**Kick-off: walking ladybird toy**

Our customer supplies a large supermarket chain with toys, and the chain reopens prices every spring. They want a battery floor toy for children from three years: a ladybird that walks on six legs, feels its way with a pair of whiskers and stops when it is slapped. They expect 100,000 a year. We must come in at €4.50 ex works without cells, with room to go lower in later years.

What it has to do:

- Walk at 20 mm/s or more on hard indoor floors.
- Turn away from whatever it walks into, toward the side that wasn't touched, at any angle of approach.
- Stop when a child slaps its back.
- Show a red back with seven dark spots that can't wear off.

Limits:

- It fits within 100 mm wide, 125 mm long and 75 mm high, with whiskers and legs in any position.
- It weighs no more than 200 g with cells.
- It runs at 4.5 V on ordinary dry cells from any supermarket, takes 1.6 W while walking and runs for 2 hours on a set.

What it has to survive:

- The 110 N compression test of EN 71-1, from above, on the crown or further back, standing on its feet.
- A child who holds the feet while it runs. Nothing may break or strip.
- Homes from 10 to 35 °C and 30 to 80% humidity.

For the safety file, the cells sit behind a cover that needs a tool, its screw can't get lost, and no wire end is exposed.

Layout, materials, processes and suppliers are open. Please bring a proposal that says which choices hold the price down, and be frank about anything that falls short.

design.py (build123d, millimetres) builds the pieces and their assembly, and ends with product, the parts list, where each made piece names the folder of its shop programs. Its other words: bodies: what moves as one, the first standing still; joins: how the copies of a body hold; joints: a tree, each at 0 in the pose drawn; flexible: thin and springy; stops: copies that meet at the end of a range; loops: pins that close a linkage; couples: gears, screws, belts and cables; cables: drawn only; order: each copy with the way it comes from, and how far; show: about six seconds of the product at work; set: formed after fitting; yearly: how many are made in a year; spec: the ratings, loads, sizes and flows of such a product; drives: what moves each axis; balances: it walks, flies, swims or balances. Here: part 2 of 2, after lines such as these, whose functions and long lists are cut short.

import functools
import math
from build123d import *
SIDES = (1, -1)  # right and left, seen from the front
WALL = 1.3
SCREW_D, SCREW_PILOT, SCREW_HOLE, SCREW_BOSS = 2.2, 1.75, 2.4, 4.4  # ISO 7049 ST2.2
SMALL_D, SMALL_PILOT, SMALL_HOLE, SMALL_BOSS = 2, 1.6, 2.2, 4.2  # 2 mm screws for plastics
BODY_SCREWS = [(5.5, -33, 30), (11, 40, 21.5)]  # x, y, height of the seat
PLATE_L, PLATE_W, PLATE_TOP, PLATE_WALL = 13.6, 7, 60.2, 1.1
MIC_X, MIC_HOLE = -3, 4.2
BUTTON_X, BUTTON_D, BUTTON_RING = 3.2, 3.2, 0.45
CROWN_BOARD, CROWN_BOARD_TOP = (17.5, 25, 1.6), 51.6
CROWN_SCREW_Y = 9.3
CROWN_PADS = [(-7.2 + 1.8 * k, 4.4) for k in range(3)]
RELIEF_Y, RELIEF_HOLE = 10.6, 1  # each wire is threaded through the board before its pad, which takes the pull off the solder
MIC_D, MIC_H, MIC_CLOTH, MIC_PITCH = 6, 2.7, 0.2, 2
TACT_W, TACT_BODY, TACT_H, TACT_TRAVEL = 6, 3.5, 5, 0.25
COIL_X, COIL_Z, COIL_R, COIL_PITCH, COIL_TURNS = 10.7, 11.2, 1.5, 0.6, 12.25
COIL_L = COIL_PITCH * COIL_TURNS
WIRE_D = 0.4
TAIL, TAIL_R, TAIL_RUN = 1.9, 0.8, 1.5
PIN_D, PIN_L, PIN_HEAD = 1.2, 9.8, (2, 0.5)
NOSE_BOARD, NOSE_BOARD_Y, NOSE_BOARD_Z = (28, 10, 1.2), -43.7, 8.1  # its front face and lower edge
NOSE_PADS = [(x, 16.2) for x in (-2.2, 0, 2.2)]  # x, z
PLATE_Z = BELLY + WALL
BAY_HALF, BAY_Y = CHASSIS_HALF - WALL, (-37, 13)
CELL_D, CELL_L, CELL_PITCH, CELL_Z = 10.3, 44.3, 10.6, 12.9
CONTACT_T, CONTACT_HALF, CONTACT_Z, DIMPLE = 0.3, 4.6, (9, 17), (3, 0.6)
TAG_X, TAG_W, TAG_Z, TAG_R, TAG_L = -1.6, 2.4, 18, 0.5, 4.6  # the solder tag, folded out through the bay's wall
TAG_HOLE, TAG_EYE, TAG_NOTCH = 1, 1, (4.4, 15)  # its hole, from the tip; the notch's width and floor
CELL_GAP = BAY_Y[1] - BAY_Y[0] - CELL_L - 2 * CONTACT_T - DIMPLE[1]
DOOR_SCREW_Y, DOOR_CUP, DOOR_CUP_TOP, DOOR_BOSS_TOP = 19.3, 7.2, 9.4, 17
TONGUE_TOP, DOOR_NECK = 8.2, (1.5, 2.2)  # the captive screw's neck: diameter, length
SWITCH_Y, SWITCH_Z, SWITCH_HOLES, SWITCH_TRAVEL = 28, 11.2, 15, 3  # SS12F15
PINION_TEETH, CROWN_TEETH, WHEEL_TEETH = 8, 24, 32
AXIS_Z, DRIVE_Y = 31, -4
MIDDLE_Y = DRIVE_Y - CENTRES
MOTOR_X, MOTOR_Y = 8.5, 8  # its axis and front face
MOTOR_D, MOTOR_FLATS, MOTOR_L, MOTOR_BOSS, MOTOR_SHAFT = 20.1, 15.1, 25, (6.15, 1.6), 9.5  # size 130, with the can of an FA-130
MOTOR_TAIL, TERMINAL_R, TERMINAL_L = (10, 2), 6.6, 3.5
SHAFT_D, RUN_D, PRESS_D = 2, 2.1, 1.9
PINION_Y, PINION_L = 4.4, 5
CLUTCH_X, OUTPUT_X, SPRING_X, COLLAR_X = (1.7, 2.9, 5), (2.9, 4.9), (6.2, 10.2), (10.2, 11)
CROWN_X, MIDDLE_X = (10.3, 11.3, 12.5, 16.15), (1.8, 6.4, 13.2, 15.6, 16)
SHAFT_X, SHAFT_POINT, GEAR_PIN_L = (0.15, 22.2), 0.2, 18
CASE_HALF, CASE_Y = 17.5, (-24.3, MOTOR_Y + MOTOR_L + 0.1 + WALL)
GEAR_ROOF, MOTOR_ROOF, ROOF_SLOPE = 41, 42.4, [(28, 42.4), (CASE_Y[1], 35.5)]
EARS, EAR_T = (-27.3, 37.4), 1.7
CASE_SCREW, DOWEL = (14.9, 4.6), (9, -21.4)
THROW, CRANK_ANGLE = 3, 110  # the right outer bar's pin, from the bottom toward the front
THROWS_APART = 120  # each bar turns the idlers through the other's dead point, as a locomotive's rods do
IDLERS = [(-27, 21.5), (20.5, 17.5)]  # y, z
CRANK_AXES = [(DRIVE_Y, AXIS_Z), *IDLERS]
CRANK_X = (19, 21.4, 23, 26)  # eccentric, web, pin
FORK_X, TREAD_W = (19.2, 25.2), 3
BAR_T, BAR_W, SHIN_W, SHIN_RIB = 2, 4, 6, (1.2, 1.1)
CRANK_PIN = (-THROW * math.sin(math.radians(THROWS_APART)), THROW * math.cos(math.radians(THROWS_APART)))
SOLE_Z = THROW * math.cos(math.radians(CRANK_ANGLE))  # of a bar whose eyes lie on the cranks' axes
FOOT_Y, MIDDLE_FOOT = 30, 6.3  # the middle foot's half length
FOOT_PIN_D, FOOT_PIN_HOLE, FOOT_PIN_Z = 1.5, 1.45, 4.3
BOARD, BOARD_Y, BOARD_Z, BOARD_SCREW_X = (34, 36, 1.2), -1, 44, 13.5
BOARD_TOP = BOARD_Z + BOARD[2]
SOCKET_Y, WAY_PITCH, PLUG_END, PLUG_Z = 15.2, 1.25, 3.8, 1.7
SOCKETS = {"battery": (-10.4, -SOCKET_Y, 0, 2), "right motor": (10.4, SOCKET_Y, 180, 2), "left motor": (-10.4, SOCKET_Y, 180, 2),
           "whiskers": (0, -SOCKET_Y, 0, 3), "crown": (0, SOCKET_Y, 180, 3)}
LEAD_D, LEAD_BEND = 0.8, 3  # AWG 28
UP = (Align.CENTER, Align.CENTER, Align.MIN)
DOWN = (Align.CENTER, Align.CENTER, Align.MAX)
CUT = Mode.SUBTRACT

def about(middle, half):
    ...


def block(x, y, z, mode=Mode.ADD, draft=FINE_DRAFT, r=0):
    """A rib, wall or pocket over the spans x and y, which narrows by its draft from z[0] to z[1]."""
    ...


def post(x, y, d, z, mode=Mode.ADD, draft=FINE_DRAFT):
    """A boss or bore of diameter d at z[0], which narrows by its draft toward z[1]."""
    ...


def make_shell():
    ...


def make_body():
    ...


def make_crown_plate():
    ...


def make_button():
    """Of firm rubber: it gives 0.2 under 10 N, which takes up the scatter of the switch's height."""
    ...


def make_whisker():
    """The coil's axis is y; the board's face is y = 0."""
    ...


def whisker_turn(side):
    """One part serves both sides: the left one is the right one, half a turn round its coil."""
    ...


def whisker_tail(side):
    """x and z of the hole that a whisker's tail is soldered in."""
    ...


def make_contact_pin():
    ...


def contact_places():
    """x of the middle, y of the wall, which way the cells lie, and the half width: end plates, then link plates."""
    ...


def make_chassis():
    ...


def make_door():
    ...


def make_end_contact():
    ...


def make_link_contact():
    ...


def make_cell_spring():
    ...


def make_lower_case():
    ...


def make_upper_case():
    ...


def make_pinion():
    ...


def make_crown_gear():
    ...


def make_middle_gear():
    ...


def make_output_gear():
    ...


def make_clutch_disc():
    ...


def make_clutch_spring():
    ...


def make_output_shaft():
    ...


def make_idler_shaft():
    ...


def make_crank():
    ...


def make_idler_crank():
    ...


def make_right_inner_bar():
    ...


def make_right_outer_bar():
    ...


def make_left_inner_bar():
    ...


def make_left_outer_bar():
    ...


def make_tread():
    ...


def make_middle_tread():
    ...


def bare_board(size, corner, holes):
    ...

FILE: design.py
NOSE_MIDDLE = NOSE_BOARD_Z + NOSE_BOARD[1] / 2
BOARD_CORNER, CROWN_CORNER, NOSE_CORNER = 2, 2, 0.5
PIN_HOLE, TAIL_HOLE, LEAD_HOLE = 1.3, 0.6, 0.7


@functools.cache
def make_main_board():
    return bare_board(BOARD, BOARD_CORNER, [(side * BOARD_SCREW_X, 0, SMALL_HOLE) for side in SIDES])


@functools.cache
def make_crown_board():
    screws = [(0, side * CROWN_SCREW_Y, SMALL_HOLE) for side in SIDES]
    leads = CROWN_PADS + [(x, 0) for x in about(MIC_X, MIC_PITCH / 2)]
    reliefs = [(x, RELIEF_Y, RELIEF_HOLE) for x, _ in CROWN_PADS]
    return bare_board(CROWN_BOARD, CROWN_CORNER, screws + reliefs + [(x, y, LEAD_HOLE) for x, y in leads])


@functools.cache
def make_whisker_board():
    holes = [(side * COIL_X, COIL_Z, PIN_HOLE) for side in SIDES] + [(*whisker_tail(side), TAIL_HOLE) for side in SIDES] + [(*pad, LEAD_HOLE) for pad in NOSE_PADS]
    return bare_board(NOSE_BOARD, NOSE_CORNER, [(x, z - NOSE_MIDDLE, d) for x, z, d in holes])



def motor_section(less, top, length):
    with BuildSketch(Plane.XY.offset(top)) as outline:
        Circle((MOTOR_D - less) / 2)
        Rectangle(MOTOR_FLATS - less, MOTOR_D + 1, mode=Mode.INTERSECT)
    extrude(outline.sketch, -length)


@functools.cache
def make_motor():
    cap = 5
    with BuildPart() as motor:
        motor_section(0, 0, MOTOR_L - cap)
        fillet(motor.faces().sort_by(Axis.Z)[-1].edges(), 0.9)
        motor_section(1, cap - MOTOR_L, cap)
        Cylinder(MOTOR_BOSS[0] / 2, MOTOR_BOSS[1], align=UP)
        Cylinder(SHAFT_D / 2 + 0.02, 5.2, mode=CUT)
        with Locations((0, 0, -MOTOR_L)):
            Cylinder(MOTOR_TAIL[0] / 2, MOTOR_TAIL[1], align=DOWN)
            with GridLocations(0, 2 * TERMINAL_R, 1, 2):
                Box(2, 0.4, TERMINAL_L, align=DOWN)
    return motor.part


@functools.cache
def make_motor_shaft():
    with BuildPart() as shaft:
        post(0, 0, SHAFT_D, (-2.5, MOTOR_SHAFT), draft=0)
        chamfer(shaft.edges().sort_by(Axis.Z)[-1], SHAFT_POINT)
    return shaft.part


@functools.cache
def make_motor_capacitor():
    with BuildPart() as capacitor:
        Cylinder(2, 1.4)
        fillet(capacitor.edges().filter_by(GeomType.CIRCLE), 0.5)
        Cylinder(0.2, 2 * TERMINAL_R - 0.4, rotation=(90, 0, 0))
    return capacitor.part


@functools.cache
def make_cell():
    with BuildPart() as cell:
        Cylinder(CELL_D / 2, CELL_L - 1.2, align=UP)
        chamfer(cell.edges().filter_by(GeomType.CIRCLE), 0.4)
        Cylinder(1.85, CELL_L, align=UP)
    return cell.part


@functools.cache
def make_tapping_screw(d, length, head=1.9):
    """A pan head screw with a cross recess; a head over 2 d is a washer head."""
    with BuildPart() as screw:
        Cylinder(0.95 * d, 0.83 * d, align=UP)
        fillet(screw.edges().sort_by(Axis.Z)[-1], 0.35 * d)
        Cylinder(head * d / 2, 0.25 * d, align=UP)
        post(0, 0, d, (0, 0.8 * d - length), draft=0)
        post(0, 0, d, (0.8 * d - length, -length), draft=27)
        for across in ((1.1 * d, 0.22 * d), (0.22 * d, 1.1 * d)):
            with Locations((0, 0, 0.35 * d)):
                Box(*across, d, align=UP, mode=CUT)
    return screw.part


@functools.cache
def make_captive_screw():
    with BuildPart() as screw:
        add(make_tapping_screw(SCREW_D, 8))
        Cylinder(SCREW_D, DOOR_NECK[1], align=DOWN, mode=CUT)
        Cylinder(DOOR_NECK[0] / 2, DOOR_NECK[1], align=DOWN)
    return screw.part


@functools.cache
def make_dowel(d, length):
    with BuildPart() as dowel:
        Cylinder(d / 2, length, align=UP)
        chamfer(dowel.edges().filter_by(GeomType.CIRCLE), d / 10)
    return dowel.part


@functools.cache
def make_slide_switch():
    """Its mounting plate lies on z = 0, and the lever points down."""
    with BuildPart() as switch:
        Box(SWITCH_HOLES + 4.6, 5.7, 0.5, align=UP)
        Box(10.8, 5.7, 5, align=UP)
        with GridLocations(SWITCH_TRAVEL, 0, 3, 1):
            Box(1.2, 0.4, 7.5, align=UP)
        with GridLocations(SWITCH_HOLES, 0, 2, 1):
            Cylinder(SMALL_HOLE / 2, 1, mode=CUT)
        Box(3.1 + SWITCH_TRAVEL, 3.1, 2, align=UP, mode=CUT)
    return switch.part


@functools.cache
def make_slide_lever():
    with BuildPart() as lever:
        with Locations((0, 0, 1.95)):
            Box(3, 3, 7.95, align=DOWN)
    return lever.part


@functools.cache
def make_tact_switch():
    with BuildPart() as switch:
        Box(TACT_W, TACT_W, TACT_BODY, align=UP)
        with GridLocations(4.5, 0, 2, 1):
            Box(0.7, TACT_W + 3, 0.3, align=UP)
        post(0, 0, 3.6, (TACT_BODY, TACT_BODY - 1.3), CUT, 0)
    return switch.part


@functools.cache
def make_tact_plunger():
    with BuildPart() as plunger:
        post(0, 0, 3.5, (TACT_BODY - 1.3 + TACT_TRAVEL, TACT_H), draft=0)
        chamfer(plunger.edges().sort_by(Axis.Z)[-1], 0.15)
    return plunger.part


@functools.cache
def make_microphone():
    with BuildPart() as microphone:
        Cylinder(MIC_D / 2, MIC_H, align=UP)
        fillet(microphone.edges().filter_by(GeomType.CIRCLE), 0.2)
        Cylinder(2.2, MIC_H + MIC_CLOTH, align=UP)  # dust cloth
        with GridLocations(MIC_PITCH, 0, 2, 1):
            Cylinder(0.2, 2, align=DOWN)
    return microphone.part


def plug_body(ways, play, mode):
    half = WAY_PITCH * (ways - 1) / 2 + 1 + play
    block(about(0, half), (0.4 + play, -PLUG_END), (0.5 - play, 2.9 + play), mode, 0)
    block(about(0.3 - half + play, 0.3 + play), (0.4 + play, -PLUG_END), (0.2 - play, 0.5), mode, 0)  # the key


@functools.cache
def make_socket(ways):
    half = WAY_PITCH * (ways - 1) / 2 + 1.5
    with BuildPart() as socket:
        block(about(0, half), (1.6, -2.6), (0, 3.4), draft=0)
        block(about(0, half + 1.7), (0.6, -1.6), (0, 0.3), draft=0)
        with Locations((0, 2.2, 0)), GridLocations(WAY_PITCH, 0, ways, 1):
            Box(0.3, 1.4, 0.3, align=UP)
        plug_body(ways, -0.01, CUT)  # the plug holds by friction
    return socket.part


@functools.cache
def make_plug(ways):
    with BuildPart() as plug:
        plug_body(ways, 0, Mode.ADD)
    return plug.part


# ---------------------------------------------------------------- places

def across(side, y, z, turn=0):
    """For a piece whose z is measured from the centre plane outward, on a cross shaft."""
    return Pos(0, y, z) * Rot(turn, 0, 0) * Rot(0, side * 90, 0)


def throw_angle(side, outer):
    """From the bottom toward the front. Each outer bar steps with the other side's inner bar: a tripod gait."""
    return CRANK_ANGLE + (0 if outer == (side > 0) else THROWS_APART)


def crank_place(side, y, z):
    return across(side, y, z, -90 - throw_angle(side, False))


def swing(side, outer):
    """Where the cranks hold a leg bar."""
    angle = math.radians(throw_angle(side, outer))
    return Pos(0, -THROW * math.sin(angle), -THROW * math.cos(angle))


def foot_places(side, outer, along):
    return [swing(side, outer) * Pos(side * sum(FORK_X) / 2, y, SOLE_Z) * Plane.YZ.location for y in along]


def motor_place(side, y=MOTOR_Y):
    return Pos(side * MOTOR_X, y, AXIS_Z) * Rot(90, 0, 0)


def contact_place(x, wall, way):
    return Plane((x, wall, CELL_Z), x_dir=(-way, 0, 0), z_dir=(0, way, 0)).location


def socket_places(ways):
    return [Pos(x, BOARD_Y + y, BOARD_TOP) * Rot(0, 0, turn) for x, y, turn, n in SOCKETS.values() if n == ways]


# each cell: its x, the wall at its minus end, the way that its plus end points
CELLS = [(-CELL_PITCH, BAY_Y[0], 1), (0, BAY_Y[1], -1), (CELL_PITCH, BAY_Y[0], 1)]
FLIP = Rot(180, 0, 0)

if __name__ == "__main__":
    assembly = Compound(children=[
        Location() * make_chassis(),  # Chassis-1
        Location() * make_door(),  # Battery door-1
        Location() * make_body(),  # Body-1
        Location() * make_shell(),  # Shell-1
        Location() * make_crown_plate(),  # Crown plate-1
        Pos(BUTTON_X, 0, 0) * make_button(),  # Button-1
        Location() * make_lower_case(),  # Lower gearbox half-1
        Location() * make_upper_case(),  # Upper gearbox half-1
        *[motor_place(side) * make_motor() for side in SIDES],  # Motor
        *[motor_place(side) * make_motor_shaft() for side in SIDES],  # Motor shaft
        *[motor_place(side, MOTOR_Y + MOTOR_L + TERMINAL_L - 0.7) * make_motor_capacitor() for side in SIDES],  # Motor capacitor
        *[motor_place(side, PINION_Y) * make_pinion() for side in SIDES],  # Pinion
        *[across(side, DRIVE_Y, AXIS_Z) * make_crown_gear() for side in SIDES],  # Crown gear
        *[across(side, MIDDLE_Y, AXIS_Z) * make_middle_gear() for side in SIDES],  # Middle gear
        *[across(side, MIDDLE_Y, AXIS_Z) * Pos(0, 0, 0.05) * make_dowel(SHAFT_D, GEAR_PIN_L) for side in SIDES],  # Gear pin
        *[across(side, DRIVE_Y, AXIS_Z) * make_output_gear() for side in SIDES],  # Output gear
        *[across(side, DRIVE_Y, AXIS_Z) * make_clutch_disc() for side in SIDES],  # Clutch disc
        *[across(side, DRIVE_Y, AXIS_Z) * Pos(0, 0, SPRING_X[0]) * make_clutch_spring() for side in SIDES],  # Clutch spring
        *[across(side, DRIVE_Y, AXIS_Z) * make_output_shaft() for side in SIDES],  # Output shaft
        *[across(side, y, z) * make_idler_shaft() for side in SIDES for y, z in IDLERS],  # Idler shaft
        *[crank_place(side, DRIVE_Y, AXIS_Z) * make_crank() for side in SIDES],  # Crank
        *[crank_place(side, y, z) * make_idler_crank() for side in SIDES for y, z in IDLERS],  # Idler crank
        *[crank_place(side, y, z) * Pos(*CRANK_PIN, CRANK_X[3]) * make_tapping_screw(SMALL_D, 4, 3) for side in SIDES for y, z in CRANK_AXES],  # Crank screw
        swing(1, False) * make_right_inner_bar(),  # Right inner leg bar-1
        swing(1, True) * make_right_outer_bar(),  # Right outer leg bar-1
        swing(-1, False) * make_left_inner_bar(),  # Left inner leg bar-1
        swing(-1, True) * make_left_outer_bar(),  # Left outer leg bar-1
        *[place * Pos(0, 0, -TREAD_W / 2) * make_tread() for side in SIDES for place in foot_places(side, True, about(0, FOOT_Y))],  # Tread
        *[place * Pos(0, 0, -TREAD_W / 2) * make_middle_tread() for side in SIDES for place in foot_places(side, False, [0])],  # Middle tread
        *[place * Pos(0, FOOT_PIN_Z, -3) * make_dowel(FOOT_PIN_D, 6) for side in SIDES for outer, half in ((True, FOOT_Y), (False, MIDDLE_FOOT)) for place in foot_places(side, outer, about(0, half))],  # Foot pin
        Pos(0, NOSE_BOARD_Y + NOSE_BOARD[2], NOSE_MIDDLE) * Rot(90, 0, 0) * make_whisker_board(),  # Whisker board-1
        *[Pos(side * COIL_X, NOSE_BOARD_Y, COIL_Z) * whisker_turn(side) * make_whisker() for side in SIDES],  # Whisker
        *[Pos(side * COIL_X, NOSE_BOARD_Y + NOSE_BOARD[2], COIL_Z) * Rot(90, 0, 0) * make_contact_pin() for side in SIDES],  # Contact pin
        Pos(0, BOARD_Y, BOARD_Z) * make_main_board(),  # Main board-1
        *[place * make_socket(2) for place in socket_places(2)],  # Two-way socket
        *[place * make_socket(3) for place in socket_places(3)],  # Three-way socket
        *[place * make_plug(2) for place in socket_places(2)],  # Two-way plug
        *[place * make_plug(3) for place in socket_places(3)],  # Three-way plug
        Pos(0, 0, CROWN_BOARD_TOP - CROWN_BOARD[2]) * make_crown_board(),  # Crown board-1
        Pos(BUTTON_X, 0, CROWN_BOARD_TOP) * make_tact_switch(),  # Tact switch-1
        Pos(BUTTON_X, 0, CROWN_BOARD_TOP) * make_tact_plunger(),  # Tact switch plunger-1
        Pos(MIC_X, 0, CROWN_BOARD_TOP) * make_microphone(),  # Microphone-1
        Pos(0, SWITCH_Y, SWITCH_Z) * make_slide_switch(),  # Power switch-1
        Pos(-SWITCH_TRAVEL / 2, SWITCH_Y, SWITCH_Z) * make_slide_lever(),  # Power switch lever-1
        *[contact_place(*place[:3]) * make_end_contact() for place in contact_places()[:2]],  # End contact
        *[contact_place(*place[:3]) * make_link_contact() for place in contact_places()[2:]],  # Link contact
        *[contact_place(*cell) * Pos(0, 0, CONTACT_T) * make_cell_spring() for cell in CELLS],  # Cell spring
        *[contact_place(*cell) * Pos(0, 0, CONTACT_T + CELL_GAP) * make_cell() for cell in CELLS],  # Cell
        *[Pos(side * x, y, z - WALL) * FLIP * make_tapping_screw(SCREW_D, 8) for x, y, z in BODY_SCREWS for side in SIDES],  # Screw
        *[Pos(0, y, AXIS_Z + EAR_T) * make_tapping_screw(SCREW_D, 8) for y in EARS],  # Screw
        Pos(0, DOOR_SCREW_Y, DOOR_CUP_TOP - 1.2) * FLIP * make_captive_screw(),  # Door screw-1
        *[Pos(side * CASE_SCREW[0], CASE_SCREW[1], GEAR_ROOF) * make_tapping_screw(SCREW_D, 16) for side in SIDES],  # Gearbox screw
        *[Pos(side * BOARD_SCREW_X, BOARD_Y, BOARD_TOP) * make_tapping_screw(SMALL_D, 6) for side in SIDES],  # Board screw
        *[Pos(0, side * CROWN_SCREW_Y, CROWN_BOARD_TOP - CROWN_BOARD[2]) * FLIP * make_tapping_screw(SMALL_D, 6) for side in SIDES],  # Board screw
        *[Pos(side * SWITCH_HOLES / 2, SWITCH_Y, SWITCH_Z + 0.5) * make_tapping_screw(SMALL_D, 5) for side in SIDES],  # Switch screw
    ])


# ---------------------------------------------------------------- how it moves

def copies(name, *numbers):
    return [f"{name}-{n}" for n in numbers]


def hinge(name, on, at, axis=(1, 0, 0)):
    return {"name": name, "type": "hinge", "on": on, "moves": name, "at": list(at), "axis": list(axis)}


def on_bar(side, outer, axis):
    """The centre of a bar's eye on one of the cranks."""
    return list((swing(side, outer) * Pos(side * (FORK_X[1] - BAR_T / 2 if outer else FORK_X[0] + BAR_T / 2), *axis)).position)


NAMES = {1: "right", -1: "left"}
bodies, joints, loops, couples = {"frame": ["Chassis-1"]}, [], [], []
for n, side in enumerate(SIDES, 1):
    hand = NAMES[side]
    drive, inner, outer = f"{hand} crank", f"{hand} inner bar", f"{hand} outer bar"
    # the output gear turns with its shaft only through the clutch: over 24 mN m it lifts 0.5 and ratchets, which has no joint here
    bodies[drive] = [f"{piece}-{n}" for piece in ("Output shaft", "Clutch disc", "Output gear", "Clutch spring")] + [f"Crank-{n}", f"Crank screw-{3 * n - 2}"]
    bodies[f"{hand} middle gear"], bodies[f"{hand} crown gear"], bodies[f"{hand} motor"] = [f"Middle gear-{n}"], [f"Crown gear-{n}"], [f"Motor shaft-{n}", f"Pinion-{n}"]
    bodies[inner] = [f"{hand.title()} inner leg bar-1", f"Middle tread-{n}", *copies("Foot pin", 4 * n - 1, 4 * n)]
    bodies[outer] = [f"{hand.title()} outer leg bar-1", *copies("Tread", 2 * n - 1, 2 * n), *copies("Foot pin", 4 * n - 3, 4 * n - 2)]
    joints += [hinge(drive, "frame", (side * CASE_HALF, DRIVE_Y, AXIS_Z)),
               hinge(f"{hand} middle gear", "frame", (side * MOTOR_X, MIDDLE_Y, AXIS_Z)),
               hinge(f"{hand} crown gear", "frame", (side * CROWN_X[2], DRIVE_Y, AXIS_Z)),
               hinge(f"{hand} motor", "frame", (side * MOTOR_X, MOTOR_Y, AXIS_Z), (0, 1, 0)),
               hinge(inner, drive, on_bar(side, False, CRANK_AXES[0])),
               hinge(outer, drive, on_bar(side, True, CRANK_AXES[0]))]
    for k, (end, axis) in enumerate(zip(("front", "rear"), IDLERS)):
        idler = f"{hand} {end} idler"
        bodies[idler] = [f"Idler shaft-{2 * n - 1 + k}", f"Idler crank-{2 * n - 1 + k}", f"Crank screw-{3 * n - 1 + k}"]
        joints.append(hinge(idler, "frame", (side * CASE_HALF, *axis)))
        loops += [{"between": [bar, idler], "at": on_bar(side, bar == outer, axis), "axis": [1, 0, 0]} for bar in (inner, outer)]
    spur, crown = WHEEL_TEETH / PINION_TEETH, CROWN_TEETH / PINION_TEETH
    couples += [{"follows": f"{hand} middle gear", "drive": drive, "ratio": -spur, "between": [f"Middle gear-{n}", f"Output gear-{n}"]},
                {"follows": f"{hand} crown gear", "drive": f"{hand} middle gear", "ratio": -spur, "between": [f"Crown gear-{n}", f"Middle gear-{n}"]},
                {"follows": f"{hand} motor", "drive": f"{hand} crown gear", "ratio": -side * crown, "between": [f"Pinion-{n}", f"Crown gear-{n}"]}]
bodies["button"], bodies["power"] = ["Button-1", "Tact switch plunger-1"], ["Power switch lever-1"]
joints += [{"name": "button", "type": "slide", "on": "frame", "moves": "button", "at": [BUTTON_X, 0, PLATE_TOP], "axis": [0, 0, -1], "range": [0, TACT_TRAVEL], "holds_by": ["Tact switch-1", "Tact switch plunger-1"]},
           {"name": "power", "type": "slide", "on": "frame", "moves": "power", "at": [0, SWITCH_Y, SWITCH_Z], "axis": [1, 0, 0], "range": [0, SWITCH_TRAVEL], "holds_by": ["Power switch-1", "Power switch lever-1"]}]

# 0.02 N on the arm closes the switch after 4 mm, with 1.3 left to the skirt.
# The tail stays put and the coil bends in an arc until its front turn meets the pin; a hinge at the coil's middle gives the same sweep
WHISKER_TILT = round(math.degrees(math.atan2(COIL_R - WIRE_D / 2 - PIN_D / 2, COIL_L / 2 - COIL_PITCH / 4)), 1)
for n, side in enumerate(SIDES, 1):
    feeler, turn = f"{NAMES[side]} whisker", whisker_turn(side)
    bodies[feeler] = [f"Whisker-{n}"]
    joints.append(hinge(feeler, "frame", (side * COIL_X, NOSE_BOARD_Y - TAIL_R - COIL_L / 2, COIL_Z), (turn * Pos(0, 0, 1)).position) | {"range": [0, WHISKER_TILT], "flexes": f"Whisker-{n}"})


# ---------------------------------------------------------------- wiring

def lead(colour, *corners):
    """A wire along straight runs between the corners, with round bends."""
    points = [Vector(c) for c in corners]
    ways = [(b - a).normalized() for a, b in zip(points, points[1:])]
    through = [(points[0], ways[0])]
    for corner, before, after in zip(points[1:], ways, ways[1:]):
        back = LEAD_BEND * math.tan(math.radians(before.get_angle(after)) / 2)
        through += [(corner - before * back, before), (corner + after * back, after)]
    through.append((points[-1], ways[-1]))
    return {"d": LEAD_D, "finish": f"{colour} plastic", "through": [["frame", [round(v, 2) for v in p], [round(v, 3) for v in way]] for p, way in through]}


def into(socket, way, straight):
    """The last corner of a wire, and its end in the given way (counted along x) of a plug."""
    x, y, _, ways = SOCKETS[socket]
    x, out = x + WAY_PITCH * (way - (ways - 1) / 2), math.copysign(1, y)
    return [(x, BOARD_Y + y + out * (PLUG_END + run), BOARD_TOP + PLUG_Z) for run in (straight, 0)]


TERMINAL_Y, UNDER_BOARD, TAG = MOTOR_Y + MOTOR_L + TERMINAL_L - 0.6, (MOTOR_ROOF + BOARD_Z) / 2, CELL_PITCH + TAG_X
TAG_EYES, ON_TAG = (BAY_Y[0] - TAG_L + TAG_EYE, BAY_Y[1] + TAG_L - TAG_EYE), TAG_Z + LEAD_D / 2
LOOP_X, LOOP_Y, LOOP_Z = 13.5, (1, 23.5), (47, 49.4)  # the crown lead's slack: low under the crown board, high over the sockets
SWITCH_PINS, CROWN_ARCH = SWITCH_Z + 6.8, CROWN_BOARD_TOP + LEAD_BEND + 0.1
# Supply: three AAA cells, 4.5 V, 0.35 A walking and 0.9 A while a motor starts, through the slide switch (the only full cut-off), a MOSFET against reversed cells and a 0.75 A resettable fuse.
# Motors: one H-bridge of four MOSFETs each, by a two-way lead; they start one after the other, and the clutches slip at 0.35 A. There are no brakes or encoders.
# Whiskers: ground on the coils, the pins on two pulled-up inputs, by a three-way lead. They feel edges, and walls 35 to 66 degrees off the heading.
# A wall further ahead meets the nose first; so after 6 s without a touch the controller backs off and turns anyway.
# Crown: the button on a pulled-up input, the microphone through one transistor, by a three-way lead; either stops both bridges.
# Microphone and transistor have a rail of their own, 3.8 V and 0.4 mA behind 1 k and 100 uF, which keeps the motors' ripple out; it isn't listened to while a motor starts.
# That lead has about 60 free, so that fingers reach its plug under the lifted body; it lies between the body's fences, and is too short to get round them to a crank.
# The starting order, the turns and the stop are the work of the controller's program, which is no part of this design.
cables = [
    lead("red", (TAG, TAG_EYES[1], ON_TAG), (0, TAG_EYES[1], ON_TAG), (0, SWITCH_Y - 0.2, SWITCH_PINS)),
    lead("red", (-SWITCH_TRAVEL - 0.6, SWITCH_Y, SWITCH_PINS), (-15.5, SWITCH_Y, SWITCH_PINS), (-15.5, 35.2, SWITCH_PINS), (-15, 35.2, 36.6), (-15, 28.4, UNDER_BOARD), (-15, 21, UNDER_BOARD),
         (-8, 12, UNDER_BOARD), (-8, -6, UNDER_BOARD), (-16, -15, UNDER_BOARD), (-16, -24, UNDER_BOARD), *into("battery", 0, 4)),
    lead("black", (-TAG, TAG_EYES[0], TAG_Z), (-10, -40.2, 29), *into("battery", 1, 6.5)),
    *[lead("blue", (side * MOTOR_X, TERMINAL_Y, AXIS_Z + TERMINAL_R + 0.2), (side * MOTOR_X, TERMINAL_Y, 40.5), *into(f"{NAMES[side]} motor", side > 0, 8)) for side in SIDES],
    *[lead("white", (side * (MOTOR_X - 1), TERMINAL_Y, AXIS_Z - TERMINAL_R), (side * 4, TERMINAL_Y, AXIS_Z - TERMINAL_R), (side * 4, TERMINAL_Y, 41), *into(f"{NAMES[side]} motor", side < 0, 7)) for side in SIDES],
    *[lead(colour, (x, NOSE_BOARD_Y + NOSE_BOARD[2], z), (x, -39.2, z), (x, -39.2, 33), *into("whiskers", way, 7)) for way, (colour, (x, z)) in enumerate(zip(("yellow", "black", "green"), NOSE_PADS))],
    *[lead(colour, (x, y, CROWN_BOARD_TOP), (x, y, CROWN_ARCH), (x, RELIEF_Y, CROWN_ARCH), (x, RELIEF_Y, LOOP_Z[0]), (x, LOOP_Y[0] + way, LOOP_Z[0]),
           (LOOP_X - way, LOOP_Y[0] + way, LOOP_Z[0]), (LOOP_X - way, 12, LOOP_Z[1]), (LOOP_X - way, LOOP_Y[1] - way, LOOP_Z[1]), *into("crown", way, 5.5 - way))
      for way, (colour, (x, y)) in enumerate(zip(("yellow", "black", "green"), CROWN_PADS))],
]


# ---------------------------------------------------------------- order of assembly

def put(names, way=None, travel=None):
    step = {"put": [names] if isinstance(names, str) else names}
    return step | {"from": list(way), "travel": travel} if way else step


def group(name, *steps):
    return {"group": name, "steps": list(steps)}


ABOVE, BELOW, AHEAD, BEHIND = (0, 0, 1), (0, 0, -1), (0, -1, 0), (0, 1, 0)
drives_built, legs_built, legs_fitted = [], [], []

for n, side in enumerate(SIDES, 1):
    hand, outside, inside = NAMES[side], (side, 0, 0), (-side, 0, 0)
    drives_built += [
        group(f"{hand} motor", put([f"Motor-{n}", f"Motor shaft-{n}"]), put(f"Pinion-{n}", AHEAD, 10), put(f"Motor capacitor-{n}", BEHIND, 6)),
        group(f"{hand} shaft", put(f"Output shaft-{n}"), *[put(f"{piece}-{n}", inside, 14) for piece in ("Clutch spring", "Output gear", "Clutch disc")], put(f"Crown gear-{n}", outside, 14)),
        group(f"{hand} train", put(f"@{hand} shaft"), put(f"Middle gear-{n}", outside, 24), put(f"Gear pin-{n}", outside, 24), put(f"@{hand} motor", BEHIND, 12))]
    for bar in ("inner", "outer"):
        plate, *soles = [c for c in bodies[f"{hand} {bar} bar"] if "pin" not in c]
        legs_built.append(group(f"{hand} {bar} leg", put(plate), put(soles, BELOW, 10), put([c for c in bodies[f"{hand} {bar} bar"] if "pin" in c], inside if bar == "outer" else outside, 8)))
    # a phasing nest holds the three cranks, with the inner bar on their eccentrics, and presses them on in one stroke
    legs_built.append(group(f"{hand} cranks", put(f"@{hand} inner leg"), put([f"Crank-{n}", *copies("Idler crank", 2 * n - 1, 2 * n)], outside, 10)))
    legs_fitted += [put(f"@{hand} cranks", outside, 12), put(f"@{hand} outer leg", outside, 14), put(copies("Crank screw", 3 * n - 2, 3 * n - 1, 3 * n), outside, 8)]
order = [
    group("minus contact", put("End contact-2"), put("Cell spring-1", BEHIND, 5)),
    group("rear link", put("Link contact-1"), put("Cell spring-2", AHEAD, 5)),
    group("front link", put("Link contact-2"), put("Cell spring-3", BEHIND, 5)),
    *drives_built,
    group("gearbox", put("Lower gearbox half-1"),
          *[put(f"@{hand} train", ABOVE, 25) for hand in NAMES.values()],
          put("Upper gearbox half-1", ABOVE, 20), put(copies("Gearbox screw", 1, 2), ABOVE, 20)),
    *legs_built,
    # a 2.5 sleeve on each pin centres the coil while its tail is soldered, and is drawn off
    group("whisker board", put("Whisker board-1"), put(copies("Contact pin", 1, 2), BEHIND, 10), put(copies("Whisker", 1, 2), AHEAD, 12)),
    group("main board", put("Main board-1"), put(copies("Two-way socket", 1, 2, 3) + copies("Three-way socket", 1, 2), ABOVE, 6)),
    group("crown board", put("Crown board-1"), put(["Tact switch-1", "Tact switch plunger-1"], ABOVE, 8), put("Microphone-1", ABOVE, 8)),
    group("body", put("Body-1"), put("Crown plate-1", BELOW, 56), put("Button-1", BELOW, 56), put("@crown board", BELOW, 52), put(copies("Board screw", 3, 4), BELOW, 50)),
    put("Chassis-1"),
    # each end contact's tag is then folded out, which locks it in, and its lead is soldered on from above
    *[put(contact, BELOW, 16) for contact in ("End contact-1", "@minus contact", "@rear link", "@front link")],
    put(["Power switch-1", "Power switch lever-1"], ABOVE, 28), put(copies("Switch screw", 1, 2), ABOVE, 26),
    put(copies("Idler shaft", 1, 2, 3, 4), ABOVE, 18),
    put("@gearbox", ABOVE, 16), put(copies("Screw", 5, 6), ABOVE, 22),
    *legs_fitted,
    put("@whisker board", ABOVE, 40),
    put("@main board", ABOVE, 6), put(copies("Board screw", 1, 2), ABOVE, 10),
    # the crown's plug hangs on the body's lead, and goes in while the body is held above
    put(["Two-way plug-1", "Three-way plug-1"], AHEAD, 6), put(["Two-way plug-2", "Two-way plug-3", "Three-way plug-2"], BEHIND, 6),
    put("@body", ABOVE, 45), put(copies("Screw", 1, 2, 3, 4), BELOW, 32),
    put("Shell-1", ABOVE, 50),
    *[put(cell, BELOW, 14) for cell in copies("Cell", 1, 2, 3)],
    {"put": ["Battery door-1"], "turn": {"at": [0, BAY_Y[0] - WALL - 0.15, PLATE_Z], "axis": [1, 0, 0], "angle": -10}, "path": [[0, 2.4, -0.5], [0, 0, -8]]},
    put("Door screw-1", BELOW, 12),  # it cuts its way through the door, then into the boss
]


def made(folder, material, finish):
    return {"folder": folder, "material": material, "finish": finish}


def bought(name, material, finish, grams):
    return {"bought": name, "material": material, "finish": finish, "grams": grams}


MOTOR_NAME = "small brushed DC motor 130 (can 20.1 x 15.1, boss 6.15), 4.5 V, 10500 rpm, 0.9 A stalled, knurled shaft"
SLIDE_NAME, TACT_NAME = "slide switch SS12F15G6 SPDT, 0.5 A 50 V, 3 mm travel", "push button switch PTS645SM50 SMD, 6 mm square, 5 high, 1.6 N"
BLACK, WHITE = "black plastic", "white plastic"

product = {
    "name": "Ladybug bumper robot",
    "yearly": 100000,
    "pieces": {
        "Shell": made("shell", "ABS", "#cf2a20 plastic"),
        "Body": made("body", "PC", "#33241c plastic"),  # smoked and translucent
        "Crown plate": made("crown_plate", "ABS", BLACK),
        "Button": made("button", "TPE", BLACK),
        "Chassis": made("chassis", "ABS", BLACK),
        "Battery door": made("door", "ABS", BLACK),
        "Lower gearbox half": made("lower_case", "ABS", BLACK),
        "Upper gearbox half": made("upper_case", "ABS", BLACK),
        "Pinion": made("pinion", "acetal (POM)", WHITE),
        "Crown gear": made("crown_gear", "PA6", WHITE),
        "Middle gear": made("middle_gear", "acetal (POM)", WHITE),
        "Output gear": made("output_gear", "PA6", WHITE),
        "Clutch disc": made("clutch_disc", "acetal (POM)", WHITE),
        "Clutch spring": made("clutch_spring", "spring steel", "steel"),
        "Output shaft": made("output_shaft", "cold-heading steel C10C", "nickel"),
        "Idler shaft": made("idler_shaft", "cold-heading steel C10C", "nickel"),
        "Crank": made("crank", "acetal (POM)", BLACK),
        "Idler crank": made("idler_crank", "acetal (POM)", BLACK),
        "Right inner leg bar": made("right_inner_bar", "PBT", BLACK),
        "Right outer leg bar": made("right_outer_bar", "PBT", BLACK),
        "Left inner leg bar": made("left_inner_bar", "PBT", BLACK),
        "Left outer leg bar": made("left_outer_bar", "PBT", BLACK),
        "Tread": made("tread", "TPE", "black rubber"),
        "Middle tread": made("middle_tread", "TPE", "black rubber"),
        "Whisker": made("whisker", "stainless spring steel 301", "nickel") | {"flexible": True},
        "Contact pin": made("contact_pin", "brass C260", "nickel"),
        "End contact": made("end_contact", "brass C260", "nickel") | {"set": True},
        "Link contact": made("link_contact", "brass C260", "nickel"),
        "Cell spring": made("cell_spring", "spring steel", "nickel"),
        "Main board": made("main_board", "FR4", "green"),
        "Whisker board": made("whisker_board", "FR4", "green"),
        "Crown board": made("crown_board", "FR4", "green"),
        "Motor": bought(MOTOR_NAME, "steel", "zinc steel", 16),
        "Motor shaft": bought(MOTOR_NAME, "steel", "steel", 0.3),  # its knurl under the pinion isn't drawn
        "Motor capacitor": bought("ceramic disc capacitor 100 nF 50 V", "ceramic", "#c8762c plastic", 0.1),
        "Power switch": bought(SLIDE_NAME, "steel", "zinc steel", 0.9),  # 0.5 A is what it breaks at 50 V; the 0.9 A of a start warm its contact by 0.04 W
        "Power switch lever": bought(SLIDE_NAME, "acetal (POM)", BLACK, 0.1),
        "Tact switch": bought(TACT_NAME, "PA6", BLACK, 0.25),
        "Tact switch plunger": bought(TACT_NAME, "acetal (POM)", "grey plastic", 0.03),
        "Microphone": bought("electret microphone type 6027 with pins, 2 V", "aluminium", "black", 0.2),
        "Two-way socket": bought("Molex PicoBlade header 53261-0271, 1 A", "PA6", WHITE, 0.1),
        "Three-way socket": bought("Molex PicoBlade header 53261-0371, 1 A", "PA6", WHITE, 0.12),
        "Two-way plug": bought("Molex PicoBlade plug 51021-0200, 1 A", "PA6", WHITE, 0.04),
        "Three-way plug": bought("Molex PicoBlade plug 51021-0300, 1 A", "PA6", WHITE, 0.05),
        "Cell": {"bought": "CELL AAA", "grams": 11.5},
        "Gear pin": {"bought": "ISO2338 2x18"},
        "Foot pin": bought("grooved pin DIN 1473, 1.5 x 6", "steel", "zinc steel", 0.08),  # its three ridges stand to 1.6 and aren't drawn
        "Screw": {"bought": "TAPPING 2.2x8"},
        "Door screw": bought("captive tapping screw 2.2 x 8 with a 1.5 neck", "steel", "zinc steel", 0.3) | {"threads": [{"male": True, "d": SCREW_D, "pitch": -0.8, "from": [0, 0, -DOOR_NECK[1]], "to": [0, 0, -8]}]},
        "Gearbox screw": {"bought": "TAPPING 2.2x16"},
        "Board screw": {"bought": "TAPPING 2x6"},
        "Switch screw": {"bought": "TAPPING 2x5"},
        "Crank screw": bought("washer-head tapping screw 2 x 4, head 6", "steel", "zinc steel", 0.25) | {"threads": [{"male": True, "d": SMALL_D, "pitch": -0.7, "from": [0, 0, 0], "to": [0, 0, -4]}]},
    },
    "bodies": bodies,
    "joins": [
        ["Shell-1", "Body-1", "snap"],
        *[[f"{a}-{n}", f"{b}-{n}", how] for n in (1, 2) for a, b, how in (("Pinion", "Motor shaft", "press"), ("Clutch disc", "Output shaft", "press"), ("Motor capacitor", "Motor", "solder"))],
        *[[crank, shaft, "press"] for crank, shaft in zip(copies("Crank", 1, 2) + copies("Idler crank", 1, 2, 3, 4), copies("Output shaft", 1, 2) + copies("Idler shaft", 1, 2, 3, 4))],
        *[[pin, members[0], "press"] for members in bodies.values() for pin in members if pin.startswith("Foot pin")],
        *[[part, "Whisker board-1", "solder"] for part in copies("Whisker", 1, 2) + copies("Contact pin", 1, 2)],
        *[[part, "Crown board-1", "solder"] for part in ("Tact switch-1", "Microphone-1")],
        # a plug is held by its friction lock and pulls out by hand
        *[[f"{size} socket-{n}", other, how] for size, count in (("Two-way", 3), ("Three-way", 2)) for n in range(1, count + 1) for other, how in (("Main board-1", "solder"), (f"{size} plug-{n}", "press"))],
        # a contact is held by two barbs that bite into its slot
        *[[contact, "Chassis-1", "press"] for contact in copies("End contact", 1, 2) + copies("Link contact", 1, 2)],
        *[[spring, contact, "solder"] for spring, contact in zip(copies("Cell spring", 1, 2, 3), ("End contact-2", "Link contact-1", "Link contact-2"))],
    ],
    "joints": joints,
    "loops": loops,
    "couples": couples,
    "stops": [{"joint": f"{NAMES[side]} whisker", "at": WHISKER_TILT, "between": [f"Whisker-{n}", f"Contact pin-{n}"]} for n, side in enumerate(SIDES, 1)],
    # 0.6 mN m at 8200 rpm through 48 to 1 at 60%; walking takes 5 mN m and makes 10.4 a turn, 29 mm/s; the clutch slips at the peak
    "drives": [{"joint": f"{NAMES[side]} crank", "by": [f"Motor-{n}", f"Motor shaft-{n}"], "rated": 0.017, "peak": 0.024, "speed": 1020} for n, side in enumerate(SIDES, 1)],
    "balances": True,
    "cables": cables,
    "order": order,
    "show": [
        {"move": {"right crank": 720, "left crank": 720}, "seconds": 2, "steady": True},
        {"move": {"right whisker": WHISKER_TILT}, "seconds": 0.3},
        {"move": {"right crank": 360, "left crank": 360, "right whisker": 0}, "seconds": 1, "steady": True},
        {"move": {"right crank": 720, "left crank": 0}, "seconds": 1, "steady": True},
        {"move": {"right crank": 1080, "left crank": 360}, "seconds": 1, "steady": True},
        {"move": {"left whisker": WHISKER_TILT, "button": TACT_TRAVEL}, "seconds": 0.4},
        {"move": {"left whisker": 0, "button": 0}, "seconds": 0.3},
    ],
    "spec": {"grams": 182,
             "volts": 4.5, "watts": 1.6, "run_hours": 2, "size": [90, 112, 61],
             "loads": [{"on": "Crown plate-1", "newtons": 110, "way": [0, 0, -1], "at": [0, 0, PLATE_TOP]},  # the disc of the compression test of EN 71-1
                       {"on": "Body-1", "newtons": 110, "way": [0, 0, -1], "at": [0, 12, 57.5]}]},  # a child leans on its back
}
